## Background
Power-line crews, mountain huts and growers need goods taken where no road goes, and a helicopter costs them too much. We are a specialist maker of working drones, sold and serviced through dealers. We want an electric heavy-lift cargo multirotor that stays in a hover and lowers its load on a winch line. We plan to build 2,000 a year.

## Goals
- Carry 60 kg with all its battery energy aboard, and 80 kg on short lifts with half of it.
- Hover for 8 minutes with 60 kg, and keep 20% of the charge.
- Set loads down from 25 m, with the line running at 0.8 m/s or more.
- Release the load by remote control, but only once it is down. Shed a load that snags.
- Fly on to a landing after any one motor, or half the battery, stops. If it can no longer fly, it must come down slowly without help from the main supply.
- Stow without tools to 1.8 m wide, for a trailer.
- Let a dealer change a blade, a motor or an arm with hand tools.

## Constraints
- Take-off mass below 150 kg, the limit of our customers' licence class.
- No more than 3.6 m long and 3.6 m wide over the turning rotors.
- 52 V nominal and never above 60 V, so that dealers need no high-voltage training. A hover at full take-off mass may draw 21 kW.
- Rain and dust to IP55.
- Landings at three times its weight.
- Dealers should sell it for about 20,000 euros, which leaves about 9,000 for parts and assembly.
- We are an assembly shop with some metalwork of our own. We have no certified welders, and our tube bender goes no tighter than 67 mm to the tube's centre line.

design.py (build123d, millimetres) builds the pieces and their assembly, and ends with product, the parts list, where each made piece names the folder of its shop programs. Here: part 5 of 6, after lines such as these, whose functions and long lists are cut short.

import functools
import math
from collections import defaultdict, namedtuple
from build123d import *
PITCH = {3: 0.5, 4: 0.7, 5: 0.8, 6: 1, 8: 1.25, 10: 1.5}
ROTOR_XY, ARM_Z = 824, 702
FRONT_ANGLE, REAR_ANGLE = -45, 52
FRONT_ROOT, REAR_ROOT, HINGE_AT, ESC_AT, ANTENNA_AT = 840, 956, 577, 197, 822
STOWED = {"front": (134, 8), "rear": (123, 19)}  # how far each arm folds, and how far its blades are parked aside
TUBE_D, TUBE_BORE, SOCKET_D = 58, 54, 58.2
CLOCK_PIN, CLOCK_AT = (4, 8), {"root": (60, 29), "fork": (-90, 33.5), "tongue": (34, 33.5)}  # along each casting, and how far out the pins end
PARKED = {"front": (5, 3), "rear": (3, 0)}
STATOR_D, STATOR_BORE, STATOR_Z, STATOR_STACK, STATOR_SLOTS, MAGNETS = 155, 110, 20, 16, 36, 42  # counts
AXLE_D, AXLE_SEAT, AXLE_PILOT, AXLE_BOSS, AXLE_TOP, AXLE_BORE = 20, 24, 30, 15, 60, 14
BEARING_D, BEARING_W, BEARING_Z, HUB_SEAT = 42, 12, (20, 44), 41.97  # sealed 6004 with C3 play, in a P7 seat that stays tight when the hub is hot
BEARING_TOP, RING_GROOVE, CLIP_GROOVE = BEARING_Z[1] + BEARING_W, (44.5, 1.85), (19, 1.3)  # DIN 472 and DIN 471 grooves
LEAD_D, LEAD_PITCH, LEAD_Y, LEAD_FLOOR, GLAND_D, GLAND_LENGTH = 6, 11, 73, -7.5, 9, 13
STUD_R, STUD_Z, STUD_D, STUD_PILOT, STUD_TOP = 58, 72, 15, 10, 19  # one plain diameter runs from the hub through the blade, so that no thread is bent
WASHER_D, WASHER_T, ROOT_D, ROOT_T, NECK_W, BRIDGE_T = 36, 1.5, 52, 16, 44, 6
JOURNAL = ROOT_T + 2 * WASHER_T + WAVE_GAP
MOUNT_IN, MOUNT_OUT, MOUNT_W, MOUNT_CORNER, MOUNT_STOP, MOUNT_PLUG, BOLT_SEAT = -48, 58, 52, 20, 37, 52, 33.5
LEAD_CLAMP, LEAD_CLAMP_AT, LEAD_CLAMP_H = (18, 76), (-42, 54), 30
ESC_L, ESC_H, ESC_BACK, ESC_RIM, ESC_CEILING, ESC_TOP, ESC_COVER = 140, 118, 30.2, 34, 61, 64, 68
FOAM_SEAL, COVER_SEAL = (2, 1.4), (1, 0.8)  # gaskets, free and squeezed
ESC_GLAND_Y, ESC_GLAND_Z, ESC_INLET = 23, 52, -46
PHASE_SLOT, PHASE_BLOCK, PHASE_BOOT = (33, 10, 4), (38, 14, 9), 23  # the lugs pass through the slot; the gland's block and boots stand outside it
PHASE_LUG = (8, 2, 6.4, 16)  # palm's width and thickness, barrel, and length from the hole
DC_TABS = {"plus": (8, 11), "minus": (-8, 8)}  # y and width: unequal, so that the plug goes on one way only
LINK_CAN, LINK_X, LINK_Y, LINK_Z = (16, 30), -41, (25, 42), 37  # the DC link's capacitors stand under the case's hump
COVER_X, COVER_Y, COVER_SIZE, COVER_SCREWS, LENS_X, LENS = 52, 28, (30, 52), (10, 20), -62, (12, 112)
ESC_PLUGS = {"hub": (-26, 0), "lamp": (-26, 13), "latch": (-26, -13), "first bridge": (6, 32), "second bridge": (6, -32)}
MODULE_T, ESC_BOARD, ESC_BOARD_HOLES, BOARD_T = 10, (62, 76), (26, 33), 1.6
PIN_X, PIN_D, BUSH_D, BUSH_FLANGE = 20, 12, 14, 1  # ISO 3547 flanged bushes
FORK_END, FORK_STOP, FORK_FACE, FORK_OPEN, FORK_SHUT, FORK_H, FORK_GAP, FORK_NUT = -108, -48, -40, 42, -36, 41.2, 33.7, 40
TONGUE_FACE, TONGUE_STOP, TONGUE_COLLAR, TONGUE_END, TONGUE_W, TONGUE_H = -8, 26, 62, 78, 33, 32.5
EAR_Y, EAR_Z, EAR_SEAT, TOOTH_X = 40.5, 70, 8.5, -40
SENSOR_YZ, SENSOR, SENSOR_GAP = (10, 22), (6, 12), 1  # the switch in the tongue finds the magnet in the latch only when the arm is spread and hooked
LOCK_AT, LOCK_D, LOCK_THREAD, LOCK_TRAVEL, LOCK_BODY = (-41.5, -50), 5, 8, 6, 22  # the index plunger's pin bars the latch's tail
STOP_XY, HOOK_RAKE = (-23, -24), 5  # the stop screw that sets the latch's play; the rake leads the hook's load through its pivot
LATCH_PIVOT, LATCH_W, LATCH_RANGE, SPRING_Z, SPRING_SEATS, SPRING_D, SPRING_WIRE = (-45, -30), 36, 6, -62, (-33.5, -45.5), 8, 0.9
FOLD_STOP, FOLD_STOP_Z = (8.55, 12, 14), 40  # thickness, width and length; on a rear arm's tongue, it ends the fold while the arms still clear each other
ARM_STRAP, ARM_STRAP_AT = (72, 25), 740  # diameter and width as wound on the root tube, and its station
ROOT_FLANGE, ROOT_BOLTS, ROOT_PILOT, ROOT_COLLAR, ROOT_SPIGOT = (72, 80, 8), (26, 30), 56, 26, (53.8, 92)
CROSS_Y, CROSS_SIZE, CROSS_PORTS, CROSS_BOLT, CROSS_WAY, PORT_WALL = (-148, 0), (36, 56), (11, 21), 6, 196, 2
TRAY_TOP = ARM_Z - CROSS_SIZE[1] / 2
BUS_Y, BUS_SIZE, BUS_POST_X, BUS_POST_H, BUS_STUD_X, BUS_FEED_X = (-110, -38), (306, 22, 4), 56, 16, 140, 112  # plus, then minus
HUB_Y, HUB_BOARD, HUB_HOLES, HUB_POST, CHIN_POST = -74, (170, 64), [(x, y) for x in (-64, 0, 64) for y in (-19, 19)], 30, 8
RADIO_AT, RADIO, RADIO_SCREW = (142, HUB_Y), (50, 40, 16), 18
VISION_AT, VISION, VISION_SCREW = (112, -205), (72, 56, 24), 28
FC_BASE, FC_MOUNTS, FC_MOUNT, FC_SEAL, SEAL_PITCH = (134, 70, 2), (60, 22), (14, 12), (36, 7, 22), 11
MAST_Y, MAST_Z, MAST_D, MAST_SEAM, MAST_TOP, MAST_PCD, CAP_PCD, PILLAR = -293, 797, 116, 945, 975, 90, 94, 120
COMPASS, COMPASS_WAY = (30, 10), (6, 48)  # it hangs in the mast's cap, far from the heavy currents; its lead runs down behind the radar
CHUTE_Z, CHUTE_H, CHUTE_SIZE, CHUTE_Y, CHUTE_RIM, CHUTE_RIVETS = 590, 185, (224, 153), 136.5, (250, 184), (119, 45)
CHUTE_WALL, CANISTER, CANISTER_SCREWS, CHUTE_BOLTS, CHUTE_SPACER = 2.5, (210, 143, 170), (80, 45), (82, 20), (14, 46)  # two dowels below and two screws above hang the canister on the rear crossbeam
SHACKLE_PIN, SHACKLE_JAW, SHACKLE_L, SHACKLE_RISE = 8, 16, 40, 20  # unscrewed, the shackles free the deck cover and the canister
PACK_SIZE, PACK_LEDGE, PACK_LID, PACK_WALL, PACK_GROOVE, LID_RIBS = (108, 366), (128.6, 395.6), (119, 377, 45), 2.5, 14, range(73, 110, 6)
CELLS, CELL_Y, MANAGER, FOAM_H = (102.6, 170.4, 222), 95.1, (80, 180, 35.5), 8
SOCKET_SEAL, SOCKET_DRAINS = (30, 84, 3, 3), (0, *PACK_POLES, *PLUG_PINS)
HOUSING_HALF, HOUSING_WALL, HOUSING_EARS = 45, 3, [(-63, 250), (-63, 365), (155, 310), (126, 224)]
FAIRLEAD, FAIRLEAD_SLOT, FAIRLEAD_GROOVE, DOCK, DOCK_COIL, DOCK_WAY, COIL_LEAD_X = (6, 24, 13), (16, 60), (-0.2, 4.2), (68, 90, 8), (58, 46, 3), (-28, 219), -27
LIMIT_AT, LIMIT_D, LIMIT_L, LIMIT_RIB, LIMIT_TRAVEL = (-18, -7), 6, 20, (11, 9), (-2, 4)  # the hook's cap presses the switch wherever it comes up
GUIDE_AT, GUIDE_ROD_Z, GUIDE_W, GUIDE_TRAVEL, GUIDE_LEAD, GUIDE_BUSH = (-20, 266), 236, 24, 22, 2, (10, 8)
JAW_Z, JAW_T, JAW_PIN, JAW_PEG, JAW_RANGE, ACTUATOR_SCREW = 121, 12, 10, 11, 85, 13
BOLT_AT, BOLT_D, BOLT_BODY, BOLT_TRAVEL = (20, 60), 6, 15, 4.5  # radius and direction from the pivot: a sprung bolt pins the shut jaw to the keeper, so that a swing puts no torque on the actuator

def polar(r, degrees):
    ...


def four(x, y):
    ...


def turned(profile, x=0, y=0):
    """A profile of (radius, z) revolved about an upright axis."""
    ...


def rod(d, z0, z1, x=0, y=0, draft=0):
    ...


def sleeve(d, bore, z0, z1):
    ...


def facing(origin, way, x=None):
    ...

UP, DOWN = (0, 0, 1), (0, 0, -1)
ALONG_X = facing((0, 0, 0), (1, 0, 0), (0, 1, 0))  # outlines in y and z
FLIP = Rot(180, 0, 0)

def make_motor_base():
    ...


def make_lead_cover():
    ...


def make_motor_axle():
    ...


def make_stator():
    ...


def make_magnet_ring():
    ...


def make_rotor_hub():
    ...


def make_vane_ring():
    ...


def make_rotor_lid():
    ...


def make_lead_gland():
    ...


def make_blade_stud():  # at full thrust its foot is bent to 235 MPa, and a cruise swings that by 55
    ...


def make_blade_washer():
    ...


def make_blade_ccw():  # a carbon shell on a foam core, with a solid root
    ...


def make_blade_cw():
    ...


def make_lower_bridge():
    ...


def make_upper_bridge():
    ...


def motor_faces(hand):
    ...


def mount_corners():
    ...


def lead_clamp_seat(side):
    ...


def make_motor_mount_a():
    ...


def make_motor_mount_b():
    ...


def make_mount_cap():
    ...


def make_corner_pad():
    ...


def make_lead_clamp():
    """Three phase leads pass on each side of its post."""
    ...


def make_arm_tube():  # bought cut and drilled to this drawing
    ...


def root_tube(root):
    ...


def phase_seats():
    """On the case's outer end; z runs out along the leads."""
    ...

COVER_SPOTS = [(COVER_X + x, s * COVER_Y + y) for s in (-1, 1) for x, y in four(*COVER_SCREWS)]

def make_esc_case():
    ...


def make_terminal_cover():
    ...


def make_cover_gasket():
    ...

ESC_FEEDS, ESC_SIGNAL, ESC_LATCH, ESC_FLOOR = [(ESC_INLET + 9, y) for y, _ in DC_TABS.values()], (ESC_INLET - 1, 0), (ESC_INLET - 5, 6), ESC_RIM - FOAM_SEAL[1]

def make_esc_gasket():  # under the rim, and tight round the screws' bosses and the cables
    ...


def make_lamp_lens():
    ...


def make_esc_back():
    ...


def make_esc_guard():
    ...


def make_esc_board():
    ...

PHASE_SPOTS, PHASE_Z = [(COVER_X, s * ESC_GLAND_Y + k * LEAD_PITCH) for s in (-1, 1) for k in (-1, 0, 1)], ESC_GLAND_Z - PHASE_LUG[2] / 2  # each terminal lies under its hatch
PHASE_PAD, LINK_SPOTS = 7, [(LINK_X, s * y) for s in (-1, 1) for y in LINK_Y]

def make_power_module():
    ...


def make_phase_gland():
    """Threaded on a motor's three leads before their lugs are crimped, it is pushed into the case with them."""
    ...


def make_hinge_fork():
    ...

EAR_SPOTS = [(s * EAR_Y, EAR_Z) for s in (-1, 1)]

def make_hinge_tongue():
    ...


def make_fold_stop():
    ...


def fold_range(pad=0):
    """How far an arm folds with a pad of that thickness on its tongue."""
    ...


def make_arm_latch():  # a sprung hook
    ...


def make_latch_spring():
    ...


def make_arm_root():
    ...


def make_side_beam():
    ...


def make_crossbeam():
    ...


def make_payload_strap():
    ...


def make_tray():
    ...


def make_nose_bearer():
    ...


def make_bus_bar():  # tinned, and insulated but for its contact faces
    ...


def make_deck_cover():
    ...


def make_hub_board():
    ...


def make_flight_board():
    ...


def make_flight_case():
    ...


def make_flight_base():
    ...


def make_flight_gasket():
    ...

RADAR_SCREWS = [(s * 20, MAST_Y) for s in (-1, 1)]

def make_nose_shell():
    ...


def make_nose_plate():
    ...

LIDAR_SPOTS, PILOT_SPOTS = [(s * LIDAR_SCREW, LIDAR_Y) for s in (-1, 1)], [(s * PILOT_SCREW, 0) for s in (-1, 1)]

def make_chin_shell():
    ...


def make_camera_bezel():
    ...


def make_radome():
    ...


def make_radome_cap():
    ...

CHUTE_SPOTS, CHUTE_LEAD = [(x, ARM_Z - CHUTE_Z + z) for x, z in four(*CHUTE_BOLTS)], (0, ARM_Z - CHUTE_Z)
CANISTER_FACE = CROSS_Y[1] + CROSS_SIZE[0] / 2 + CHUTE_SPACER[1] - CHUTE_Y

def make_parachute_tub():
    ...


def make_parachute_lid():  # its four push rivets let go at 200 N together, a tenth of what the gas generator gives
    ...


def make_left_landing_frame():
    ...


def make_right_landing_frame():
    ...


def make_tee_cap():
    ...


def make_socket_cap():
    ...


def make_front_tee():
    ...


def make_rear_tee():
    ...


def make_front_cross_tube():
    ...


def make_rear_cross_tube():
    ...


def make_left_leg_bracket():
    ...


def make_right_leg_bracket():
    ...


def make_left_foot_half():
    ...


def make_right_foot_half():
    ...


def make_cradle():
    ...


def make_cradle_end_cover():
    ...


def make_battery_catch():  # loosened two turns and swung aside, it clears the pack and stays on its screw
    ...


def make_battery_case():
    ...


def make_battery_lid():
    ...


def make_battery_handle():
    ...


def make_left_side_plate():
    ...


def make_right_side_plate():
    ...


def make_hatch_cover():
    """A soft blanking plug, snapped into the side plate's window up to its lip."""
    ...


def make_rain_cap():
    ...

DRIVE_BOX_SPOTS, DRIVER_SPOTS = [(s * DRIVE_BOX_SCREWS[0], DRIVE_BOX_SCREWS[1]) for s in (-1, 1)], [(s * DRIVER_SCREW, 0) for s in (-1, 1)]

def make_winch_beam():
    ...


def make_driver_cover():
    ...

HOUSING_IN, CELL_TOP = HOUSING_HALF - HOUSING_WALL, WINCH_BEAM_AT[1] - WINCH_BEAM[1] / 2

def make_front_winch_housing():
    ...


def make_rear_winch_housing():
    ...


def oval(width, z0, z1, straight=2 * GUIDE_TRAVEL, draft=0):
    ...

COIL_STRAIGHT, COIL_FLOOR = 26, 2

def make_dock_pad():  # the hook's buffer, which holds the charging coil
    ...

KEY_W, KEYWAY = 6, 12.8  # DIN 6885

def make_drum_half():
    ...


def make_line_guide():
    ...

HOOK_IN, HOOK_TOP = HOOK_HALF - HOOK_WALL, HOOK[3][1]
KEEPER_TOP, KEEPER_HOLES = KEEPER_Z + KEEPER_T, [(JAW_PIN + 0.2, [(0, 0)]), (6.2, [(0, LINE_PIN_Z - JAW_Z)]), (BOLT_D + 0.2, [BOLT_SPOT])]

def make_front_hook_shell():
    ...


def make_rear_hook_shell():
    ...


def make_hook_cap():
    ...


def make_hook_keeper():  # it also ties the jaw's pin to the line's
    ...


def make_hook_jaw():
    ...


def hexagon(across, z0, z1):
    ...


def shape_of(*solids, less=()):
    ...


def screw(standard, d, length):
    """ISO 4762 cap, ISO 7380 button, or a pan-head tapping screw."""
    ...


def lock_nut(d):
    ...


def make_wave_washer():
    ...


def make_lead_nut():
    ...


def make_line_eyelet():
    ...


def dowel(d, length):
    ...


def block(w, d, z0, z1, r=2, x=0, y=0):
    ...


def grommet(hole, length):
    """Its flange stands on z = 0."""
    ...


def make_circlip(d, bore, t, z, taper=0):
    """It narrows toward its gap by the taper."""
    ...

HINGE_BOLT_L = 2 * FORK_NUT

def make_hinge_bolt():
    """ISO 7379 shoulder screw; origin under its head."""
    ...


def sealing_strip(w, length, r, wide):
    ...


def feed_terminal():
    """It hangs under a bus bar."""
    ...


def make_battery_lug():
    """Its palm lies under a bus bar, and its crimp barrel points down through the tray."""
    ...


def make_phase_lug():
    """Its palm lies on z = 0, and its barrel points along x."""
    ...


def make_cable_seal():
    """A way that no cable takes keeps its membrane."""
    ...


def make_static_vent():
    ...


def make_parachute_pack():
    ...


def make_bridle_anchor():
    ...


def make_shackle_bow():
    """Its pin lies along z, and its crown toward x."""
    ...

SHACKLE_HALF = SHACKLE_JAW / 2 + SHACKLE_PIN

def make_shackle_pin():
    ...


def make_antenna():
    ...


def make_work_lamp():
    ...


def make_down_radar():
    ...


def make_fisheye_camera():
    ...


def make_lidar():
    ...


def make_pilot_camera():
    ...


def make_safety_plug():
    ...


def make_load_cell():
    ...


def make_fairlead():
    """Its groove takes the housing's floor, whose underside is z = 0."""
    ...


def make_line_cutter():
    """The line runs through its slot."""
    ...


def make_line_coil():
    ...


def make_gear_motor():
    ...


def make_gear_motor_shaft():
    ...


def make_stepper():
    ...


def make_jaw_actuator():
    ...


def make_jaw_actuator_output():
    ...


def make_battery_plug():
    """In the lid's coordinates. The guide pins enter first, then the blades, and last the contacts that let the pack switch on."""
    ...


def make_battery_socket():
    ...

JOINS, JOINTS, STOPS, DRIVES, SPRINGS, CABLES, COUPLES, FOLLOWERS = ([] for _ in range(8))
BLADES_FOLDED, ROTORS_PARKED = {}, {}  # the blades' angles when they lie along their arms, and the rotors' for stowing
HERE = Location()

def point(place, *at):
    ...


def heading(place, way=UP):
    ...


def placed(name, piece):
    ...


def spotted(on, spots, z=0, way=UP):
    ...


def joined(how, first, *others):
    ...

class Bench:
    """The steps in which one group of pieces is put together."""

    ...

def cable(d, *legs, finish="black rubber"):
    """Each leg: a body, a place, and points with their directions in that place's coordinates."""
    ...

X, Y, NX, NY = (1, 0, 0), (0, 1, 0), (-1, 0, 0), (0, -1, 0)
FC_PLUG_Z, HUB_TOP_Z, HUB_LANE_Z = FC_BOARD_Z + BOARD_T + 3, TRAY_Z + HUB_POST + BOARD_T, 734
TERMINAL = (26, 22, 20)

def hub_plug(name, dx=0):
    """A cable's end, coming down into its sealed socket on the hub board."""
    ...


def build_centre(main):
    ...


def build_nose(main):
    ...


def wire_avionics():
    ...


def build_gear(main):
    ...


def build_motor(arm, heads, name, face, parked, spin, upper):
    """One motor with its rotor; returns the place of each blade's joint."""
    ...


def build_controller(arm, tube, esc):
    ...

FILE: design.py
def close_controller(arm, esc, case):
    """Each motor's lugs go in with their gland, and are screwed down through the hatches."""
    for k, seat in enumerate(phase_seats()):
        leads = Bench(f"{arm.name} leads {k + 1}", arm.body)
        gland = leads.put("Phase gland", esc * seat)
        joined("press", gland, case, *leads.each("Phase lug", [esc * Pos(x, y, PHASE_Z) for x, y in PHASE_SPOTS[3 * k:3 * k + 3]], NX, 20))
        arm.take(leads, esc, X, 30)
    arm.each("Screw M4x8", spotted(esc, PHASE_SPOTS, PHASE_Z + PHASE_LUG[1]))
    for turn in (HERE, Rot(0, 0, 180)):
        hatch = esc * Pos(COVER_X, 0, ESC_COVER) * turn * Pos(0, COVER_Y)
        arm.put("Cover gasket", hatch)
        arm.put("Terminal cover", hatch * Pos(0, 0, COVER_SEAL[1]))
    arm.each("Screw M3x10", spotted(esc, COVER_SPOTS, ESC_COVER + COVER_SEAL[1] + 3))


def clock(bench, casting, place, joint):
    z, reach = CLOCK_AT[joint]
    joined("press", casting, *(bench.put("Clocking pin", place * facing((0, s * (reach - CLOCK_PIN[1]), z), (0, s, 0)), travel=20) for s in (-1, 1)))

def build_arm(main, name, side, angle, root, fold):
    """side: 1 port, -1 starboard. fold: 1 if it folds to its own left."""
    front = angle < 0
    tip = Pos(side * ROTOR_XY, math.copysign(ROTOR_XY, angle), ARM_Z) * Rot(0, 0, angle if side > 0 else 180 - angle)
    foot, hinge = (tip * facing((-at, 0, 0), X, (0, fold, 0)) for at in (root, HINGE_AT))
    esc = tip * facing((-ESC_AT, 0, 0), (0, side, 0), X)
    pin = hinge * Pos(PIN_X, 0) * Rot(-90 * fold, 0, 0)

    casting = main.put("Arm root", foot)
    main.each("Screw M6x20", spotted(foot, four(*ROOT_BOLTS), ROOT_FLANGE[2]))
    stub = main.put("Front root tube" if front else "Rear root tube", tip * facing((-root, 0, 0), X, Y), travel=100)
    if not front:
        joined("clamp", stub, main.put("Radio antenna", tip * facing((-ANTENNA_AT, 0, 0), X, Y), travel=260))
    joined("glue", stub, main.put("Arm strap", tip * facing((-ARM_STRAP_AT, 0, 0), X, Y), travel=160))
    fork = main.put("Hinge fork", hinge, travel=80)
    joined("glue", stub, casting, fork)
    clock(main, casting, foot, "root")
    clock(main, fork, hinge, "fork")
    joined("press", fork, main.put("Grommet 48", hinge * Pos(0, 0, FORK_FACE), travel=80))
    stop = Bench(f"{name} stop screw")
    stop_screw = stop.put("Screw M5x35", hinge * Pos(*STOP_XY, TONGUE_FACE - 5))
    stop.put("Jam nut M5", hinge * Pos(*STOP_XY, FORK_FACE), DOWN)
    main.take(stop, hinge, travel=80)

    arm, heads = Bench(f"{name} arm", f"{name} arm"), Bench("rotor heads", begun=True)
    tube = arm.put("Arm tube", tip * (HERE if side > 0 else FLIP))
    tongue = arm.put("Hinge tongue", hinge, DOWN, 80)
    rest, fold_end = tongue, fold_range()
    if not front:
        rest, fold_end = arm.put("Fold stop", hinge, X, 20), fold_range(FOLD_STOP[0])
        joined("glue", tongue, rest)
    sensor = hinge * facing((TOOTH_X + SENSOR_GAP, *SENSOR_YZ), X)
    joined("glue", tongue, arm.put("Hall switch", sensor, DOWN))
    clock(arm, tongue, hinge, "tongue")
    for turn in (HERE, FLIP):
        joined("press", tongue, arm.put("Hinge bush", pin * turn * Pos(0, 0, TONGUE_H)))
    arm.each("Screw M5x16", spotted(hinge * ALONG_X, EAR_SPOTS, EAR_SEAT))
    mount = arm.put("Motor mount A" if fold > 0 else "Motor mount B", tip, X, 120)
    joined("glue", tube, mount, tongue)  # the mount's bolt and the tongue's slit collar back up the bonds
    joined("clamp", tube, tongue)
    arm.put("Screw M5x75", tip * Pos(0, 0, BOLT_SEAT), travel=100)
    arm.put("Lock nut M5", tip * FLIP * Pos(0, 0, BOLT_SEAT))
    joined("glue", mount, arm.put("Mount cap", tip * Pos(MOUNT_OUT) * ALONG_X))
    for corner in mount_corners():
        arm.put("Corner pad", tip * corner)
        arm.put("Button screw M4x12", tip * corner * Pos(0, 0, 7))
    case = build_controller(arm, tube, esc)

    folded = {}
    for face, level, way, parked in zip(motor_faces(fold), ("upper", "lower"), (1, -1), PARKED[name.split()[0]]):
        face = tip * face * Rot(0, 0, 0 if side * way > 0 else 180)
        for joint, stud in build_motor(arm, heads, f"{name} {level}", face, -fold * way * parked, -fold * way, way > 0).items():
            x, y, _ = heading(stud.inverse() * tip, NX)
            folded[joint] = round(math.degrees(math.atan2(y, x)))
        ROTORS_PARKED[f"{name} {level} rotor"] = side * fold * way * STOWED[name.split()[0]][1]
        for k in (-1, 0, 1):
            x, lane = side * way * k * LEAD_PITCH, -side * way * (ESC_GLAND_Y - k * LEAD_PITCH)
            cable(LEAD_D, (arm.body, esc, ((COVER_X + PHASE_LUG[3], lane, ESC_GLAND_Z), X), ((ESC_L / 2 + PHASE_BOOT, lane, ESC_GLAND_Z), X)), (arm.body, tip, ((LEAD_CLAMP_AT[0] - 4, side * (LEAD_Y - 3 + 7 * k), way * (10.5 - 2 * k)), (1, side * 0.1, 0))),
                  (arm.body, face, ((x, LEAD_Y, LEAD_FLOOR - GLAND_LENGTH), UP), ((x, LEAD_Y, STATOR_Z - 4), UP)))
    arm.put("Lead clamp", tip * lead_clamp_seat(side))
    arm.put("Button screw M4x40", tip * lead_clamp_seat(side) * Pos(0, 0, LEAD_CLAMP_H))
    close_controller(arm, esc, case)
    main.take(arm, tip, X)
    main.put("Hinge bolt", pin * Pos(0, 0, FORK_NUT), travel=120)
    main.put("Lock nut M10", pin * FLIP * Pos(0, 0, FORK_NUT))
    seat = hinge * facing((SPRING_SEATS[0], 0, SPRING_Z), NX)
    spring = main.put("Latch spring", seat)
    catch = Bench(f"{name} latch", f"{name} latch")
    latch = catch.put("Arm latch", hinge)
    joined("glue", latch, catch.put("Latch magnet", sensor * Pos(0, 0, -SENSOR_GAP - 3)))
    main.take(catch, hinge, NX, 60)
    joined("press", fork, main.put("Latch pin", hinge * facing((LATCH_PIVOT[0], -25, LATCH_PIVOT[1]), Y), travel=70))
    lock = hinge * facing((LOCK_AT[0], -fold * (LATCH_W / 2 + 0.5), LOCK_AT[1]), (0, -fold, 0))  # from below, clear of the folded blades
    plunger = [main.copy("Index plunger", lock), main.copy("Index plunger pin", lock, f"{name} lock")]
    main.step(plunger, lock, travel=30)
    main.steps += heads.steps

    JOINTS.append({"name": f"{name} lock", "type": "slide", "on": "frame", "moves": f"{name} lock", "at": point(lock, 0, 0, 0), "axis": heading(lock), "range": [0, LOCK_TRAVEL], "holds_by": plunger})
    JOINTS.append({"name": f"{name} latch", "type": "hinge", "on": "frame", "moves": f"{name} latch", "at": point(hinge, LATCH_PIVOT[0], 0, LATCH_PIVOT[1]), "axis": heading(hinge, NY), "range": [0, LATCH_RANGE],
                   "after": {f"{name} lock": LOCK_TRAVEL}})
    BLADES_FOLDED.update(folded)
    JOINTS.insert(0, {"name": f"{name} fold", "type": "hinge", "on": "frame", "moves": arm.body, "at": point(pin, 0, 0, 0), "axis": heading(hinge, Y), "range": [0, fold_end],
                      "after": {f"{name} lock": LOCK_TRAVEL, f"{name} latch": LATCH_RANGE, **folded}, "holds_by": [latch, tongue]})  # held only when spread; stowed, it is strapped
    STOPS.extend({"joint": f"{name} {joint}", "at": at, "between": pair} for joint, at, pair in (("fold", 0, [tongue, stop_screw]), ("fold", fold_end, [rest, fork]), ("latch", 0, [latch, tongue]), ("latch", LATCH_RANGE, [latch, fork])))
    SPRINGS.append({"copy": spring, "from": ["frame", point(seat, 0, 0, 0)], "to": [f"{name} latch", point(seat, 0, 0, SPRING_SEATS[0] - SPRING_SEATS[1])]})

    aft, cross_y = (1, CROSS_Y[0]) if front else (-1, CROSS_Y[1])
    inward, along = (-side, 0, 0), (0, aft, 0)

    def through_hinge(x, y):
        """The sleeved harness lies in two turns in the tube: 117 mm of slack for the 63 that folding draws out."""
        turns = [(180 - 9 * y * fold + 90 * k, 100 + 20 * k) for k in range(8, -1, -1)]
        coil = [((*polar(18, a), z), (*polar(1.4, a - 90), -1)) for a, z in turns]
        return [(arm.body, hinge, *coil, ((x, y * fold, 60), DOWN)), ("frame", hinge, ((x, y * fold, -70), DOWN)), ("frame", foot, ((x, y * fold, 12), DOWN))]

    for (pole, (lane, _)), bar in zip(DC_TABS.items(), BUS_Y):  # the controller lies the other way up to starboard, so there plus is the upper cable
        rise = -side * math.copysign(5.5, lane)
        level = rise if bar == BUS_Y[not front] else -rise
        cable(9, (arm.body, esc, ((ESC_INLET + 9, lane, ESC_CEILING - MODULE_T + 3), DOWN), ((ESC_INLET + 9, lane, 34), DOWN), ((ESC_INLET - 28, lane, -3), NX)), *through_hinge(-7, rise),
              ("frame", HERE, ((side * CROSS_WAY, cross_y - aft * 8, ARM_Z + rise), along), ((side * CROSS_WAY, bar - aft * 32, ARM_Z + rise), along), ((side * (BUS_STUD_X + TERMINAL[0] / 2), bar, ARM_Z + 2 + level), inward)),
              finish="#a02a20 rubber" if pole == "plus" else RUBBER)

    def across(off, rise):
        return ((side * (CROSS_WAY + off), cross_y - aft * 8, ARM_Z + rise), along), ((side * (CROSS_WAY + off), cross_y + aft * 22, ARM_Z + rise), along)

    (x, y, _), _ = end = hub_plug(name)
    to_hub = "frame", HERE, *across(8, 0), ((side * 176, y - aft * 10, HUB_LANE_Z), inward), ((x + side * 22, y - aft * 6, HUB_LANE_Z + 3), inward), end
    low = ESC_CEILING - MODULE_T - BOARD_T - 2
    cable(4, (arm.body, esc, ((ESC_PLUGS["hub"][0] + 4, 0, low), NX), ((*ESC_SIGNAL, ESC_RIM), DOWN), ((-74, 0, 10), NX)), *through_hinge(-16, 0), to_hub)
    x, y = ESC_PLUGS["latch"]
    cable(2.5, (arm.body, esc, ((x + 4, -y, low), NX), ((-40, 1.7 - y, low), NX), ((*ESC_LATCH, ESC_RIM), DOWN), ((-74, 4, 14), (-1, 0, -0.6))),
          (arm.body, hinge, ((0, 0, 262), DOWN), ((0, 0, 104), DOWN), ((2, 12, 70), DOWN), ((-12, 16, 36), (-0.5, 0, -1)), ((TOOTH_X + SENSOR_GAP + SENSOR[1], *SENSOR_YZ), NX)))
    if not front:
        x, y, top = RADIO_AT[0] + side * 10, RADIO_AT[1] + 12, TRAY_TOP + RADIO[2]
        lane = [((170, -26, 722), inward)] if side > 0 else [((-170, -25, 724), inward), ((-20, -22, 738), inward), ((110, -26, 730), inward)]
        cable(2, ("frame", tip, ((-ANTENNA_AT, 0, -TUBE_D / 2), UP), ((-ANTENNA_AT - 16, 0, -16), NX)), ("frame", foot, ((0, -15 * fold, 12), DOWN)),
              ("frame", HERE, *across(-8, 0), *lane, ((x, y + 10, 724), (0, -1, -0.5)), ((x, y, top), DOWN)))


ARMS = [("front left", 1, FRONT_ANGLE, FRONT_ROOT, 1), ("rear left", 1, REAR_ANGLE, REAR_ROOT, -1), ("rear right", -1, REAR_ANGLE, REAR_ROOT, 1), ("front right", -1, FRONT_ANGLE, FRONT_ROOT, -1)]


def build():
    main = Bench("aircraft")
    build_centre(main)
    build_nose(main)
    wire_avionics()
    build_gear(main)
    for arm in ARMS:
        build_arm(main, *arm)
    return main.steps


LIGHT, GREY, MAST_GREY, MID_GREY, BLACK, BLADE_GREY, CARBON = (f"{colour} plastic" for colour in ("#bfc2c6", "#9c9fa4", "#7c7e82", "#5c5e62", "#36373a", "#66686b", "#414346"))
LIGHT_PAINT, GREY_PAINT, BLACK_PAINT = (f"{colour} paint" for colour in ("#bfc2c6", "#94979f", "#303134"))
STAINLESS, BLACK_STEEL, ANODISED, RUBBER = "stainless steel", "blackened steel", "#38393c anodised aluminium", "black rubber"
MOTOR = "frameless outer-rotor brushless motor 52 V 4 kW, 60 rpm/V: wound stator 155 x 16 and magnet ring"
RADAR = "spinning millimetre-wave radar with its motor 12 V 10 W, Ethernet"
GEAR_MOTOR = "brushless gear motor 52 V 1.5 kW at 3,300 rpm, planetary 15:1, with power-off brake and encoder"
STEPPER = "closed-loop NEMA 23 stepper motor 48 V 1.1 N m with absolute encoder, thrust bearing, lead screw Tr8 x 2 and nut"
ACTUATOR = "hollow-shaft servo actuator 7.4 V 3 N m"
PLUNGER = "spring index plunger M8, pin 5, stroke 6, with rest position"
LIMIT = "sealed plunger limit switch M6, 12 V, normally closed, opens after 1 mm of its 6 mm stroke"
SOLENOID = "spring-shut solenoid bolt 7.4 V 8 N, pin 6, stroke 4.5"


def made(folder, material, finish, **more):
    return {"folder": folder, "material": material, "finish": finish, **more}


def bought(name, finish, grams, **more):
    return {"bought": name, "finish": finish, "grams": grams, **more}


def thread(d, start, end, male=False):
    return {"male": male, "d": d, "pitch": PITCH[d], "from": start, "to": end}


if __name__ == "__main__":
    order = build()
    assembly = Compound(children=[
        *placed("Motor base", make_motor_base()),  # Motor base
        *placed("Motor axle", make_motor_axle()),  # Motor axle
        *placed("Rotor hub", make_rotor_hub()),  # Rotor hub
        *placed("Vane ring", make_vane_ring()),  # Vane ring
        *placed("Rotor lid", make_rotor_lid()),  # Rotor lid
        *placed("Lead gland", make_lead_gland()),  # Lead gland
        *placed("Lead cover", make_lead_cover()),  # Lead cover
        *placed("Blade stud", make_blade_stud()),  # Blade stud
        *placed("Blade washer", make_blade_washer()),  # Blade washer
        *placed("Lower bridge", make_lower_bridge()),  # Lower bridge
        *placed("Upper bridge", make_upper_bridge()),  # Upper bridge
        *placed("Motor mount A", make_motor_mount_a()),  # Motor mount A
        *placed("Motor mount B", make_motor_mount_b()),  # Motor mount B
        *placed("Mount cap", make_mount_cap()),  # Mount cap
        *placed("Corner pad", make_corner_pad()),  # Corner pad
        *placed("Lead clamp", make_lead_clamp()),  # Lead clamp
        *placed("Controller case", make_esc_case()),  # Controller case
        *placed("Terminal cover", make_terminal_cover()),  # Terminal cover
        *placed("Phase gland", make_phase_gland()),  # Phase gland
        *placed("Lamp lens", make_lamp_lens()),  # Lamp lens
        *placed("Controller back", make_esc_back()),  # Controller back
        *placed("Controller guard", make_esc_guard()),  # Controller guard
        *placed("Controller gasket", make_esc_gasket()),  # Controller gasket
        *placed("Cover gasket", make_cover_gasket()),  # Cover gasket
        *placed("Controller board", make_esc_board()),  # Controller board
        *placed("Hinge fork", make_hinge_fork()),  # Hinge fork
        *placed("Hinge tongue", make_hinge_tongue()),  # Hinge tongue
        *placed("Arm latch", make_arm_latch()),  # Arm latch
        *placed("Latch spring", make_latch_spring()),  # Latch spring
        *placed("Fold stop", make_fold_stop()),  # Fold stop
        *placed("Arm root", make_arm_root()),  # Arm root
        *placed("Side beam", make_side_beam()),  # Side beam
        *placed("Crossbeam", make_crossbeam()),  # Crossbeam
        *placed("Payload strap", make_payload_strap()),  # Payload strap
        *placed("Tray", make_tray()),  # Tray
        *placed("Nose bearer", make_nose_bearer()),  # Nose bearer
        *placed("Bus bar", make_bus_bar()),  # Bus bar
        *placed("Deck cover", make_deck_cover()),  # Deck cover
        *placed("Hub board", make_hub_board()),  # Hub board
        *placed("Flight board", make_flight_board()),  # Flight board
        *placed("Flight case", make_flight_case()),  # Flight case
        *placed("Flight base", make_flight_base()),  # Flight base
        *placed("Flight gasket", make_flight_gasket()),  # Flight gasket
        *placed("Nose shell", make_nose_shell()),  # Nose shell
        *placed("Nose plate", make_nose_plate()),  # Nose plate
        *placed("Chin shell", make_chin_shell()),  # Chin shell
        *placed("Camera bezel", make_camera_bezel()),  # Camera bezel
        *placed("Radome", make_radome()),  # Radome
        *placed("Radome cap", make_radome_cap()),  # Radome cap
        *placed("Parachute tub", make_parachute_tub()),  # Parachute tub
        *placed("Parachute lid", make_parachute_lid()),  # Parachute lid
        *placed("Left landing frame", make_left_landing_frame()),  # Left landing frame
        *placed("Right landing frame", make_right_landing_frame()),  # Right landing frame
        *placed("Tee cap", make_tee_cap()),  # Tee cap
        *placed("Socket cap", make_socket_cap()),  # Socket cap
        *placed("Front tee", make_front_tee()),  # Front tee
        *placed("Rear tee", make_rear_tee()),  # Rear tee
        *placed("Front cross tube", make_front_cross_tube()),  # Front cross tube
        *placed("Rear cross tube", make_rear_cross_tube()),  # Rear cross tube
        *placed("Left leg bracket", make_left_leg_bracket()),  # Left leg bracket
        *placed("Right leg bracket", make_right_leg_bracket()),  # Right leg bracket
        *placed("Left foot half", make_left_foot_half()),  # Left foot half
        *placed("Right foot half", make_right_foot_half()),  # Right foot half
        *placed("Cradle", make_cradle()),  # Cradle
        *placed("Cradle end cover", make_cradle_end_cover()),  # Cradle end cover
        *placed("Battery catch", make_battery_catch()),  # Battery catch
        *placed("Rain cap", make_rain_cap()),  # Rain cap
        *placed("Hatch cover", make_hatch_cover()),  # Hatch cover
        *placed("Battery case", make_battery_case()),  # Battery case
        *placed("Battery lid", make_battery_lid()),  # Battery lid
        *placed("Battery handle", make_battery_handle()),  # Battery handle
        *placed("Left side plate", make_left_side_plate()),  # Left side plate
        *placed("Right side plate", make_right_side_plate()),  # Right side plate
        *placed("Winch beam", make_winch_beam()),  # Winch beam
        *placed("Driver cover", make_driver_cover()),  # Driver cover
        *placed("Front winch housing", make_front_winch_housing()),  # Front winch housing
        *placed("Rear winch housing", make_rear_winch_housing()),  # Rear winch housing
        *placed("Drum half", make_drum_half()),  # Drum half
        *placed("Line guide", make_line_guide()),  # Line guide
        *placed("Dock pad", make_dock_pad()),  # Dock pad
        *placed("Front hook shell", make_front_hook_shell()),  # Front hook shell
        *placed("Rear hook shell", make_rear_hook_shell()),  # Rear hook shell
        *placed("Hook jaw", make_hook_jaw()),  # Hook jaw
        *placed("Hook keeper", make_hook_keeper()),  # Hook keeper
        *placed("Hook cap", make_hook_cap()),  # Hook cap
        *placed("Stator", make_stator()),  # Stator
        *placed("Magnet ring", make_magnet_ring()),  # Magnet ring
        *placed("Bearing inner", shape_of(sleeve(27, AXLE_D, 0, BEARING_W))),  # Bearing inner
        *placed("Bearing outer", shape_of(sleeve(BEARING_D, 27.4, 0, BEARING_W))),  # Bearing outer
        *placed("Inner spacer", shape_of(sleeve(24, AXLE_D + 0.1, 0, BEARING_Z[1] - BEARING_Z[0] - BEARING_W))),  # Inner spacer
        *placed("Outer spacer", shape_of(sleeve(BEARING_D - 0.1, 38, 0, BEARING_Z[1] - BEARING_Z[0] - BEARING_W))),  # Outer spacer
        *placed("Retaining ring", make_circlip(RING_GROOVE[0], 37, 1.75, BEARING_Z[0] - 1.75)),  # Retaining ring
        *placed("Circlip", make_circlip(24.2, CLIP_GROOVE[0], 1.2, BEARING_TOP, 1.4)),  # Circlip
        *placed("Blade CCW", make_blade_ccw()),  # Blade CCW
        *placed("Blade CW", make_blade_cw()),  # Blade CW
        *placed("Arm tube", make_arm_tube()),  # Arm tube
        *placed("Front root tube", root_tube(FRONT_ROOT)),  # Front root tube
        *placed("Rear root tube", root_tube(REAR_ROOT)),  # Rear root tube
        *placed("Power module", make_power_module()),  # Power module
        *placed("Link capacitor", shape_of(rod(LINK_CAN[0], 0, LINK_CAN[1]))),  # Link capacitor
        *placed("Phase lug", make_phase_lug()),  # Phase lug
        *placed("Position lamp", shape_of(block(6.6, 84, 0, 2.4, 1))),  # Position lamp
        *placed("Hinge bolt", make_hinge_bolt()),  # Hinge bolt
        *placed("Hinge bush", shape_of(sleeve(BUSH_D + 0.06, PIN_D + 0.02, -11, 0), sleeve(20, PIN_D + 0.02, 0, BUSH_FLANGE))),  # Hinge bush
        *placed("Wave washer", make_wave_washer()),  # Wave washer
        *placed("Jam nut M5", shape_of(hexagon(8, 0, 2.5), less=[rod(5, 0, 2.5)])),  # Jam nut M5
        *placed("Latch pin", shape_of(dowel(5, 50), rod(5.09, 43.5, 49))),  # Latch pin
        *placed("Clocking pin", dowel(*CLOCK_PIN)),  # Clocking pin
        *placed("Index plunger", shape_of(rod(LOCK_THREAD, 0, LOCK_BODY - 8), hexagon(10, LOCK_BODY - 8, LOCK_BODY), less=[rod(LOCK_D + 0.1, 0, LOCK_BODY)])),  # Index plunger
        *placed("Index plunger pin", shape_of(rod(LOCK_D, -LOCK_TRAVEL, LOCK_BODY), Pos(0, 0, LOCK_BODY) * turned([(0, 0), (4.5, 0), (3.5, 3), (6, 6), (6, 9, 1), (0, 9)]))),  # Index plunger pin
        *placed("Latch magnet", shape_of(rod(SENSOR[0], 0, 3))),  # Latch magnet
        *placed("Hall switch", shape_of(rod(SENSOR[0], 0, SENSOR[1]))),  # Hall switch
        *placed("Radio antenna", make_antenna()),  # Radio antenna
        *placed("Arm strap", shape_of(sleeve(ARM_STRAP[0], TUBE_D, -ARM_STRAP[1] / 2, ARM_STRAP[1] / 2))),  # Arm strap
        *placed("Standoff", shape_of(sleeve(4.2, 3, 0, CHIN_POST))),  # Standoff
        *placed("Hub post", shape_of(sleeve(4.2, 3, 0, HUB_POST))),  # Hub post
        *placed("Bus insulator", shape_of(hexagon(18, 0, BUS_POST_H), less=[rod(5, 0, 7), rod(5, BUS_POST_H - 7, BUS_POST_H)])),  # Bus insulator
        *placed("Power terminal", shape_of(block(*TERMINAL[:2], 0, TERMINAL[2]), less=[rod(8, 0, 12)])),  # Power terminal
        *placed("Arm fuses", shape_of(block(*TERMINAL[:2], 0, TERMINAL[2] + 4), less=[rod(8, 0, 12)])),  # Arm fuses
        *placed("Battery lug", make_battery_lug()),  # Battery lug
        *placed("Feed terminal", feed_terminal()),  # Feed terminal
        *placed("Winch fuse", feed_terminal()),  # Winch fuse
        *placed("Hub fuse", feed_terminal()),  # Hub fuse
        *placed("Radio", shape_of(block(*RADIO[:2], 0, RADIO[2], 3), less=[rod(3, 0, 8, s * RADIO_SCREW) for s in (-1, 1)])),  # Radio
        *placed("Gel mount", shape_of(rod(FC_MOUNT[0], 0, FC_MOUNT[1]), less=[rod(3, 0, 5), rod(3, FC_MOUNT[1] - 5, FC_MOUNT[1])])),  # Gel mount
        *placed("Cable seal", make_cable_seal()),  # Cable seal
        *placed("Static vent", make_static_vent()),  # Static vent
        *placed("Vision computer", shape_of(block(*VISION[:2], 0, VISION[2], 3), less=[rod(3, 0, 8, s * VISION_SCREW) for s in (-1, 1)])),  # Vision computer
        *placed("Safety plug", make_safety_plug()),  # Safety plug
        *placed("Down radar", make_down_radar()),  # Down radar
        *placed("Bridle anchor", make_bridle_anchor()),  # Bridle anchor
        *placed("Shackle bow", make_shackle_bow()),  # Shackle bow
        *placed("Shackle pin", make_shackle_pin()),  # Shackle pin
        *placed("Parachute spacer", shape_of(sleeve(CHUTE_SPACER[0], 6.4, 0, CHUTE_SPACER[1]))),  # Parachute spacer
        *placed("Parachute dowel", dowel(6, 70)),  # Parachute dowel
        *placed("Lid rivet", shape_of(turned([(0, -10), (1, -10), (1.52, -9), (1.52, 0), (3.2, 0), (2.4, 1.4), (0, 1.4)]))),  # Lid rivet
        *placed("Parachute pack", make_parachute_pack()),  # Parachute pack
        *placed("Fisheye camera", make_fisheye_camera()),  # Fisheye camera
        *placed("Satellite antenna", shape_of(rod(37, 0, 29, draft=2), rod(13.9, -8, 0))),  # Satellite antenna
        *placed("Compass", shape_of(rod(COMPASS[0], 0, -COMPASS[1]))),  # Compass
        *placed("Radar base", shape_of(rod(62, 0, 22), less=[rod(10.1, 8, 22), *(rod(3, 0, 8, x) for x, _ in RADAR_SCREWS)])),  # Radar base
        *placed("Radar rotor", shape_of(rod(10, 8.1, 23), rod(50, 22.5, 28), block(74, 18, 28, 140, 3))),  # Radar rotor
        *placed("Pillar", shape_of(hexagon(8, 0, PILLAR), less=[rod(4, 0, 12), rod(4, PILLAR - 12, PILLAR)])),  # Pillar
        *placed("Lidar", make_lidar()),  # Lidar
        *placed("Pilot camera", make_pilot_camera()),  # Pilot camera
        *placed("Work lamp", make_work_lamp()),  # Work lamp
        *placed("Gear motor", make_gear_motor()),  # Gear motor
        *placed("Gear motor shaft", make_gear_motor_shaft()),  # Gear motor shaft
        *placed("Drum key", shape_of(block(KEY_W, KEY_W, -24, 24, 0, 9.5))),  # Drum key
        *placed("Line coil", make_line_coil()),  # Line coil
        *placed("Stepper", make_stepper()),  # Stepper
        *placed("Lead screw", shape_of(rod(8, -HOUSING_HALF - 29.9, HOUSING_IN - 3))),  # Lead screw
        *placed("Lead nut", make_lead_nut()),  # Lead nut
        *placed("Line eyelet", make_line_eyelet()),  # Line eyelet
        *placed("Guide bush", shape_of(sleeve(GUIDE_BUSH[0] + 0.05, 8.06, -GUIDE_BUSH[1], 0))),  # Guide bush
        *placed("Fairlead", make_fairlead()),  # Fairlead
        *placed("Line cutter", make_line_cutter()),  # Line cutter
        *placed("Dock coil", shape_of(oval(DOCK_COIL[0], 0, DOCK_COIL[2], COIL_STRAIGHT - 2), less=[oval(DOCK_COIL[1], 0, DOCK_COIL[2], COIL_STRAIGHT + 2)])),  # Dock coil
        *placed("Limit switch", shape_of(rod(LIMIT_D, 2.5, LIMIT_L), less=[rod(3.1, 0, 15)])),  # Limit switch
        *placed("Limit switch plunger", shape_of(turned([(0, 0), (1.5, 0, 1), (1.5, 12), (0, 12)]))),  # Limit switch plunger
        *placed("Guide rod", dowel(8, 80)),  # Guide rod
        *placed("Load cell", make_load_cell()),  # Load cell
        *placed("Winch driver", shape_of(block(60, 62, 0, 16, 4), block(42, 12, 4, 14, 2, 0, 35.5), less=[rod(3.8, 0, 16, x, y) for x, y in DRIVER_SPOTS])),  # Winch driver
        *placed("Jaw actuator", make_jaw_actuator()),  # Jaw actuator
        *placed("Jaw actuator output", make_jaw_actuator_output()),  # Jaw actuator output
        *placed("Jaw solenoid", shape_of(rod(BOLT_BODY, KEEPER_TOP, HOOK_IN), less=[rod(BOLT_D + 0.1, KEEPER_TOP, HOOK_IN - 2)])),  # Jaw solenoid
        *placed("Jaw bolt", shape_of(Pos(0, 0, JAW_T / 2 + 0.5 - BOLT_TRAVEL) * dowel(BOLT_D - 0.02, 20))),  # Jaw bolt
        *placed("Jaw pin", dowel(JAW_PIN, 70)),  # Jaw pin
        *placed("Line pin", dowel(6, 40)),  # Line pin
        *placed("Hook receiver", shape_of(block(50, 24, 0, 20))),  # Hook receiver
        *placed("Hook coil", shape_of(sleeve(*DOCK_COIL[:2], 0, DOCK_COIL[2]))),  # Hook coil
        *placed("Hook button", shape_of(rod(13.9, -16, 0), rod(18, 0, 3, draft=20))),  # Hook button
        *placed("Cell stack", shape_of(block(*CELLS[:2], 0, CELLS[2], 6))),  # Cell stack
        *placed("Battery manager", shape_of(block(*MANAGER[:2], 0, MANAGER[2], 4))),  # Battery manager
        *placed("Foam pad", shape_of(block(30, 80, 0, FOAM_H))),  # Foam pad
        *placed("Battery seal", sealing_strip(*PACK_LID[:2], 14, 4)),  # Battery seal
        *placed("Socket seal", sealing_strip(*SOCKET_SEAL)),  # Socket seal
        *placed("Parachute seal", sealing_strip(CHUTE_SIZE[0] + 8, CHUTE_SIZE[1] + 17, 17, 3)),  # Parachute seal
        *placed("Grommet 8", grommet(8, 5)),  # Grommet 8
        *placed("Grommet 14", grommet(14, 5)),  # Grommet 14
        *placed("Grommet 18", grommet(18, 5)),  # Grommet 18
        *placed("Grommet 48", grommet(48, 7)),  # Grommet 48
        *placed("Cable bush", grommet(26, CROSS_SIZE[0] + 2)),  # Cable bush
        *placed("Battery plug", make_battery_plug()),  # Battery plug
        *placed("Battery socket", make_battery_socket()),  # Battery socket
        *placed("Battery button", shape_of(rod(15.9, -18, 0), rod(20, 0, 2, draft=20))),  # Battery button
        *placed("Insert M5", shape_of(sleeve(6, 5, -8, 0))),  # Insert M5
        *placed("Thumb screw", shape_of(rod(5, -12, 0), rod(10, 0, 4), rod(15, 4, 9))),  # Thumb screw
        *placed("Lock nut M3", lock_nut(3)),  # Lock nut M3
        *placed("Lock nut M5", lock_nut(5)),  # Lock nut M5
        *placed("Flange nut M8", shape_of(turned([(0, 0), (8.9, 0), (8.9, 1.2), (6, 2.4), (0, 2.4)]), lock_nut(8), less=[rod(8, 0, 3)])),  # Flange nut M8
        *placed("Lock nut M10", lock_nut(10)),  # Lock nut M10
        *placed("Button screw M3x8", screw("ISO7380", 3, 8)),  # Button screw M3x8
        *placed("Button screw M3x10", screw("ISO7380", 3, 10)),  # Button screw M3x10
        *placed("Button screw M3x16", screw("ISO7380", 3, 16)),  # Button screw M3x16
        *placed("Button screw M4x12", screw("ISO7380", 4, 12)),  # Button screw M4x12
        *placed("Button screw M4x40", screw("ISO7380", 4, 40)),  # Button screw M4x40
        *placed("Button screw M5x16", screw("ISO7380", 5, 16)),  # Button screw M5x16
        *placed("Button screw M5x40", screw("ISO7380", 5, 40)),  # Button screw M5x40
        *placed("Button screw M6x30", screw("ISO7380", 6, 30)),  # Button screw M6x30
        *placed("Screw M3x10", screw("ISO4762", 3, 10)),  # Screw M3x10
        *placed("Screw M3x12", screw("ISO4762", 3, 12)),  # Screw M3x12
        *placed("Screw M3x16", screw("ISO4762", 3, 16)),  # Screw M3x16
        *placed("Screw M3x20", screw("ISO4762", 3, 20)),  # Screw M3x20
        *placed("Screw M3x6", screw("ISO4762", 3, 6)),  # Screw M3x6
        *placed("Screw M3x8", screw("ISO4762", 3, 8)),  # Screw M3x8
        *placed("Screw M4x10", screw("ISO4762", 4, 10)),  # Screw M4x10
        *placed("Screw M4x12", screw("ISO4762", 4, 12)),  # Screw M4x12
        *placed("Screw M4x16", screw("ISO4762", 4, 16)),  # Screw M4x16
        *placed("Screw M4x40", screw("ISO4762", 4, 40)),  # Screw M4x40

        *placed("Screw M4x50", screw("ISO4762", 4, 50)),  # Screw M4x50
        *placed("Screw M4x8", screw("ISO4762", 4, 8)),  # Screw M4x8
        *placed("Screw M5x10", screw("ISO4762", 5, 10)),  # Screw M5x10
        *placed("Screw M5x12", screw("ISO4762", 5, 12)),  # Screw M5x12
        *placed("Screw M5x14", screw("ISO4762", 5, 14)),  # Screw M5x14
        *placed("Screw M5x16", screw("ISO4762", 5, 16)),  # Screw M5x16
        *placed("Screw M5x22", screw("ISO4762", 5, 22)),  # Screw M5x22
        *placed("Screw M5x35", screw("ISO4762", 5, 35)),  # Screw M5x35
        *placed("Screw M5x45", screw("ISO4762", 5, 45)),  # Screw M5x45
        *placed("Screw M5x75", screw("ISO4762", 5, 75)),  # Screw M5x75
        *placed("Screw M5x8", screw("ISO4762", 5, 8)),  # Screw M5x8
        *placed("Screw M6x16", screw("ISO4762", 6, 16)),  # Screw M6x16
        *placed("Screw M6x20", screw("ISO4762", 6, 20)),  # Screw M6x20
        *placed("Screw M6x30", screw("ISO4762", 6, 30)),  # Screw M6x30
        *placed("Screw M6x90", screw("ISO4762", 6, 90)),  # Screw M6x90
        *placed("Screw M8x12", screw("ISO4762", 8, 12)),  # Screw M8x12
        *placed("Tapping screw 2.9x13", screw("TAPPING", 2.9, 13)),  # Tapping screw 2.9x13
        *placed("Tapping screw 2.9x25", screw("TAPPING", 2.9, 25)),  # Tapping screw 2.9x25
        *placed("Tapping screw 3.5x25", screw("TAPPING", 3.5, 25)),  # Tapping screw 3.5x25
        *placed("Tapping screw 3.5x9.5", screw("TAPPING", 3.5, 9.5)),  # Tapping screw 3.5x9.5
        *placed("Tapping screw 4.2x13", screw("TAPPING", 4.2, 13)),  # Tapping screw 4.2x13
    ])

    rotors = [joint["name"] for joint in JOINTS if joint["name"].endswith("rotor")]
    arms = [name for name, *_ in ARMS]
    product = {
        "name": "Heavy-lift cargo multirotor",
        "yearly": 2000,
        "pieces": {
            "Motor base": made("motor_base", "aluminium A380", LIGHT_PAINT),
            "Motor axle": made("motor_axle", "alloy steel 42CrMo4", "blackened steel"),
            "Rotor hub": made("rotor_hub", "aluminium A380", BLACK_PAINT),
            "Vane ring": made("vane_ring", "PA6-GF30", LIGHT),
            "Rotor lid": made("rotor_lid", "PA6-GF30", LIGHT),
            "Lead gland": made("lead_gland", "rubber EPDM", "#b4b7bb rubber"),
            "Lead cover": made("lead_cover", "PA6-GF30", LIGHT),
            "Blade stud": made("blade_stud", "bolt steel 23MnB4", "zinc steel", threads=[thread(8, (0, 0, JOURNAL + BRIDGE_T), (0, 0, JOURNAL + STUD_TOP), True)]),
            "Blade washer": made("blade_washer", "acetal (POM)", BLACK),
            "Lower bridge": made("lower_bridge", "aluminium A380", BLACK_PAINT),
            "Upper bridge": made("upper_bridge", "aluminium A380", BLACK_PAINT),
            "Motor mount A": made("motor_mount_a", "aluminium A380", BLACK_PAINT),
            "Motor mount B": made("motor_mount_b", "aluminium A380", BLACK_PAINT),
            "Mount cap": made("mount_cap", "PA6-GF30", BLACK),
            "Corner pad": made("corner_pad", "PA6-GF30", BLACK),
            "Lead clamp": made("lead_clamp", "PA6-GF30", BLACK),
            "Controller case": made("esc_case", "aluminium A380", GREY_PAINT),
            "Terminal cover": made("terminal_cover", "PA6-GF30", GREY),
            "Phase gland": made("phase_gland", "rubber EPDM", "#b4b7bb rubber"),
            "Lamp lens": made("lamp_lens", "PC", "clear"),
            "Controller back": made("esc_back", "PA6-GF30", BLACK),
            "Controller guard": made("esc_guard", "PA6-GF30", BLACK),
            "Controller gasket": made("esc_gasket", "foam", "black foam"),
            "Cover gasket": made("cover_gasket", "silicone", "black rubber"),
            "Controller board": made("esc_board", "FR4", "green"),
            "Hinge fork": made("hinge_fork", "aluminium A380", BLACK_PAINT),
            "Hinge tongue": made("hinge_tongue", "aluminium A380", BLACK_PAINT),
            "Arm latch": made("arm_latch", "aluminium A380", BLACK_PAINT),
            "Latch spring": made("latch_spring", "stainless steel 304", "stainless steel"),
            "Fold stop": made("fold_stop", "PA6-GF30", BLACK),
            "Arm root": made("arm_root", "aluminium A380", BLACK_PAINT),
            "Side beam": made("side_beam", "aluminium A380", LIGHT_PAINT),
            "Crossbeam": made("crossbeam", "aluminium 6063-T6", ANODISED),
            "Payload strap": made("payload_strap", "aluminium A380", BLACK_PAINT),
            "Tray": made("tray", "aluminium 5052-H32", ANODISED),
            "Nose bearer": made("nose_bearer", "aluminium 6063-T6", ANODISED),
            "Bus bar": made("bus_bar", "copper", "#d9541e paint"),
            "Deck cover": made("deck_cover", "ASA", LIGHT),
            "Hub board": made("hub_board", "FR4", "green"),
            "Flight board": made("flight_board", "FR4", "green"),
            "Flight case": made("flight_case", "aluminium A380", GREY_PAINT),
            "Flight base": made("flight_base", "aluminium 5052-H32", ANODISED),
            "Flight gasket": made("flight_gasket", "foam", "black foam"),
            "Nose shell": made("nose_shell", "ASA", LIGHT),
            "Nose plate": made("nose_plate", "ASA", LIGHT),
            "Chin shell": made("chin_shell", "ASA", LIGHT),
            "Camera bezel": made("camera_bezel", "ASA", MAST_GREY),
            "Radome": made("radome", "ASA", MAST_GREY),
            "Radome cap": made("radome_cap", "ASA", MAST_GREY),
            "Parachute tub": made("parachute_tub", "ASA", MID_GREY),
            "Parachute lid": made("parachute_lid", "ASA", MID_GREY),
            "Left landing frame": made("left_landing_frame", "aluminium 6061-T6", ANODISED),
            "Right landing frame": made("right_landing_frame", "aluminium 6061-T6", ANODISED),
            "Tee cap": made("tee_cap", "aluminium A380", BLACK_PAINT),
            "Socket cap": made("socket_cap", "aluminium A380", BLACK_PAINT),
            "Front tee": made("front_tee", "aluminium A380", BLACK_PAINT),
            "Rear tee": made("rear_tee", "aluminium A380", BLACK_PAINT),
            "Front cross tube": made("front_cross_tube", "aluminium 6061-T6", ANODISED),
            "Rear cross tube": made("rear_cross_tube", "aluminium 6061-T6", ANODISED),
            "Left leg bracket": made("left_leg_bracket", "aluminium A380", BLACK_PAINT),
            "Right leg bracket": made("right_leg_bracket", "aluminium A380", BLACK_PAINT),
            "Left foot half": made("left_foot_half", "rubber EPDM", "black rubber"),
            "Right foot half": made("right_foot_half", "rubber EPDM", "black rubber"),
            "Cradle": made("cradle", "PA6-GF30", BLACK),
            "Cradle end cover": made("cradle_end_cover", "PA6-GF30", BLACK),
            "Battery catch": made("battery_catch", "PA6-GF30", BLACK),
            "Rain cap": made("rain_cap", "rubber EPDM", "black rubber"),
            "Hatch cover": made("hatch_cover", "TPU", BLACK),
            "Battery case": made("battery_case", "PC-ABS V0", GREY),
            "Battery lid": made("battery_lid", "PC-ABS V0", GREY),
            "Battery handle": made("battery_handle", "PA6-GF30", GREY),
            "Left side plate": made("left_side_plate", "aluminium 5052-H32", ANODISED),
            "Right side plate": made("right_side_plate", "aluminium 5052-H32", ANODISED),
            "Winch beam": made("winch_beam", "aluminium 6063-T6", ANODISED),
            "Driver cover": made("driver_cover", "PA6-GF30", BLACK),
            "Front winch housing": made("front_winch_housing", "aluminium A380", BLACK_PAINT),
            "Rear winch housing": made("rear_winch_housing", "aluminium A380", BLACK_PAINT),
            "Drum half": made("drum_half", "aluminium A380", "#a8281e paint"),
            "Line guide": made("line_guide", "aluminium A380", "aluminium"),
            "Dock pad": made("dock_pad", "rubber EPDM", "black rubber"),
            "Front hook shell": made("front_hook_shell", "zinc", BLACK_PAINT),
            "Rear hook shell": made("rear_hook_shell", "zinc", BLACK_PAINT),
            "Hook jaw": made("hook_jaw", "stainless steel 304", "stainless steel"),
            "Hook keeper": made("hook_keeper", "stainless steel 304", "stainless steel"),
            "Hook cap": made("hook_cap", "PA6-GF30", BLACK),
            "Stator": bought(MOTOR, "#6e3c1e paint", 850),
            "Magnet ring": bought(MOTOR, LIGHT_PAINT, 400),
            "Bearing inner": {"bought": "BEARING 6004"},
            "Bearing outer": {"bought": "BEARING 6004"},  # sealed, with C3 play
            "Inner spacer": bought("spacer ring 24 x 20 x 12", "aluminium", 4),
            "Outer spacer": bought("spacer ring 42 x 38 x 12", "aluminium", 8),
            "Retaining ring": bought("retaining ring DIN 472 42", BLACK_STEEL, 6, flexible=True, material="spring steel"),
            "Circlip": bought("circlip DIN 471 20", BLACK_STEEL, 1.2, flexible=True, material="spring steel"),
            "Blade CCW": bought("folding carbon fibre propeller blade 62 inch, anticlockwise, balanced in pairs", BLADE_GREY, 290),
            "Blade CW": bought("folding carbon fibre propeller blade 62 inch, clockwise, balanced in pairs", BLADE_GREY, 290),
            "Arm tube": bought("carbon fibre tube 58 x 54 x 588", CARBON, 315),
            "Front root tube": bought("carbon fibre tube 58 x 54 x 189", CARBON, 105),
            "Rear root tube": bought("carbon fibre tube 58 x 54 x 305", CARBON, 165),
            "Power module": bought("dual three-phase MOSFET power module 100 V 2 x 200 A with gate drivers, 12 V auxiliary supply, laminated DC bus and keyed DC plug", BLACK, 160,
                                   threads=[thread(4, (x, y, PHASE_Z), (x, y, PHASE_Z - PHASE_PAD)) for x, y in PHASE_SPOTS]),
            "Link capacitor": bought("hybrid polymer capacitor 470 uF 80 V, 22 A of ripple, 16 x 30", "aluminium", 9),
            "Phase lug": bought("narrow-palm tubular crimp lug 10 mm2, M4, 8 wide", "tin", 3.5, material="copper"),
            "Position lamp": bought("LED strip 12 V 1 W", "white plastic", 3),
            "Hinge bolt": bought("shoulder screw ISO 7379 12 x 80, M10", STAINLESS, 100, material="stainless steel 304", threads=[thread(10, (0, 0, -HINGE_BOLT_L + 0.2), (0, 0, -HINGE_BOLT_L - 16), True)]),
            "Hinge bush": bought("flanged PTFE-lined bush ISO 3547 12 x 14 x 12", "tin", 4.5, material="steel"),
            "Wave washer": bought("wave spring washer 24 x 16 x 0.3, 1.5 free, 120 N at 0.9", STAINLESS, 0.5, material="stainless spring steel 301", flexible=True),
            "Jam nut M5": {"bought": "ISO4035 M5", "finish": STAINLESS},
            "Latch pin": bought("knurled-end pin 5 x 50", STAINLESS, 8, material="stainless steel 304"),
            "Clocking pin": {"bought": "ISO2338 4x8", "finish": STAINLESS},
            "Index plunger": bought(PLUNGER, STAINLESS, 7, material="stainless steel 304", threads=[thread(LOCK_THREAD, (0, 0, LOCK_BODY - 8), (0, 0, 0), True)]),
            "Index plunger pin": bought(PLUNGER, STAINLESS, 7, material="stainless steel 304"),
            "Latch magnet": {"bought": "MAGNET 6x3"},
            "Hall switch": bought("sealed Hall switch 6 x 12, 12 V, open collector, closes within 3 mm of its magnet", BLACK, 2),
            "Radio antenna": bought("2.4 and 5.8 GHz antenna on its tube clip", BLACK, 45),
            "Arm strap": bought("hook-and-loop strap 25 x 700 x 2", "black nylon", 30),
            "Standoff": {"bought": "STANDOFF M3x8"},
            "Hub post": {"bought": "STANDOFF M3x30"},
            "Bus insulator": bought("bus bar insulator M5 x 16", "#a02a20 plastic", 10, threads=[thread(5, (0, 0, 0), (0, 0, 7)), thread(5, (0, 0, BUS_POST_H), (0, 0, BUS_POST_H - 7))]),
            "Power terminal": bought("two-way power terminal 600 A, M8, in its boot", BLACK, 55, threads=[thread(8, (0, 0, 0), (0, 0, 12))]),
            "Arm fuses": bought("two-way fused terminal 70 V 2 x 200 A, slow, M8, in its boot", "#a02a20 plastic", 80, threads=[thread(8, (0, 0, 0), (0, 0, 12))]),
            "Battery lug": bought("right-angle crimp lug 70 mm2, M8, 600 A, sleeved", BLACK, 65, threads=[thread(8, (0, 0, 0), (0, 0, -10))]),
            "Feed terminal": bought("right-angle cable terminal 100 A, M5, in its boot", BLACK, 18, threads=[thread(5, (0, 0, 0), (0, 0, -9))]),
            "Winch fuse": bought("bolt-on terminal fuse 70 V 60 A", BLACK, 20, threads=[thread(5, (0, 0, 0), (0, 0, -9))]),
            "Hub fuse": bought("bolt-on terminal fuse 70 V 7.5 A", BLACK, 20, threads=[thread(5, (0, 0, 0), (0, 0, -9))]),
            "Radio": bought("sealed video and control radio 18 to 75 V 6 W, with Ethernet and serial ports", "aluminium", 70, threads=[thread(3, (s * RADIO_SCREW, 0, 0), (s * RADIO_SCREW, 0, 8)) for s in (-1, 1)]),
            "Gel mount": bought("gel vibration mount 14 x 12 with two M3 inserts, 0.4 N/mm", "#4a6fa5 plastic", 4, threads=[thread(3, (0, 0, 0), (0, 0, 5)), thread(3, (0, 0, FC_MOUNT[1]), (0, 0, FC_MOUNT[1] - 5))]),
            "Cable seal": bought("slit cable entry seal for three 4 mm cables", RUBBER, 5, material="rubber EPDM"),
            "Static vent": bought("snap-in ePTFE membrane vent 6 mm with its seal, IP67, 0.4 l/min at 70 mbar", BLACK, 0.5, material="PA6"),
            "Vision computer": bought("sealed vision computer and video encoder 18 to 75 V 15 W, with three GMSL and three Ethernet ports that feed their sensors", "aluminium", 170,
                                      threads=[thread(3, (s * VISION_SCREW, 0, 0), (s * VISION_SCREW, 0, 8)) for s in (-1, 1)]),
            "Safety plug": bought("safety interlock plug with socket 60 V", "#d9541e plastic", 30),
            "Down radar": bought("millimetre-wave radar altimeter 12 V 3 W, finned, on its tube clip", BLACK, 110),
            "Bridle anchor": bought("forged pad eye 22 kN, four M5", STAINLESS, 85, material="stainless steel 316"),
            "Shackle bow": bought("forged dee shackle 8 mm, 32 kN", STAINLESS, 45, material="stainless steel 316", threads=[thread(8, (0, 0, -SHACKLE_JAW / 2), (0, 0, -SHACKLE_HALF))]),
            "Shackle pin": bought("shackle's screw pin M8, locked by wire", STAINLESS, 16, material="stainless steel 316", threads=[thread(8, (0, 0, 1 - SHACKLE_JAW / 2), (0, 0, -SHACKLE_HALF), True)]),
            "Parachute spacer": bought("spacer sleeve 14 x 6.4 x 46", "aluminium", 15),
            "Parachute dowel": {"bought": "ISO2338 6x70", "finish": STAINLESS},
            "Lid rivet": bought("nylon push rivet 3 x 10, lets go at 50 N", BLACK, 0.2, material="PA6"),
            "Parachute pack": bought("packed parachute in its aluminium canister, with bridle, gas generator, trigger and its own cell", "#d9541e paint", 2800,
                                     threads=[*(thread(6, (x, CANISTER_FACE, z - CHUTE_WALL), (x, CANISTER_FACE + 12, z - CHUTE_WALL)) for x, z in CHUTE_SPOTS[:2]), *(thread(4, (x, y, 0), (x, y, 10)) for x, y in four(*CANISTER_SCREWS))]),
            "Fisheye camera": bought("sealed fisheye camera 1 W, GMSL", "#101828 glass", 45),
            "Satellite antenna": bought("RTK satellite antenna 5 V", MID_GREY, 35),
            "Compass": bought("potted three-axis compass 3.3 V, I2C", BLACK, 8),
            "Radar base": bought(RADAR, BLACK, 180, threads=[thread(3, (x, 0, 0), (x, 0, 8)) for x, _ in RADAR_SCREWS]),
            "Radar rotor": bought(RADAR, "white plastic", 220),
            "Pillar": bought("hexagon spacer M4 x 120", "aluminium", 17, threads=[thread(4, (0, 0, 0), (0, 0, 12)), thread(4, (0, 0, PILLAR), (0, 0, PILLAR - 12))]),
            "Lidar": bought("solid-state lidar 12 V 6 W, Ethernet", MID_GREY, 160, threads=[thread(3, (x, 0, 0), (x, 0, -6)) for x, _ in LIDAR_SPOTS]),
            "Pilot camera": bought("pilot's camera with two lamps 12 V 4 W, GMSL", MID_GREY, 50, threads=[thread(3, (x, 0, 0), (x, 0, 7)) for x, _ in PILOT_SPOTS]),
            "Work lamp": bought("LED work lamp 18 to 75 V 20 W with switching input, on its tube clip", "#48494c plastic", 130),
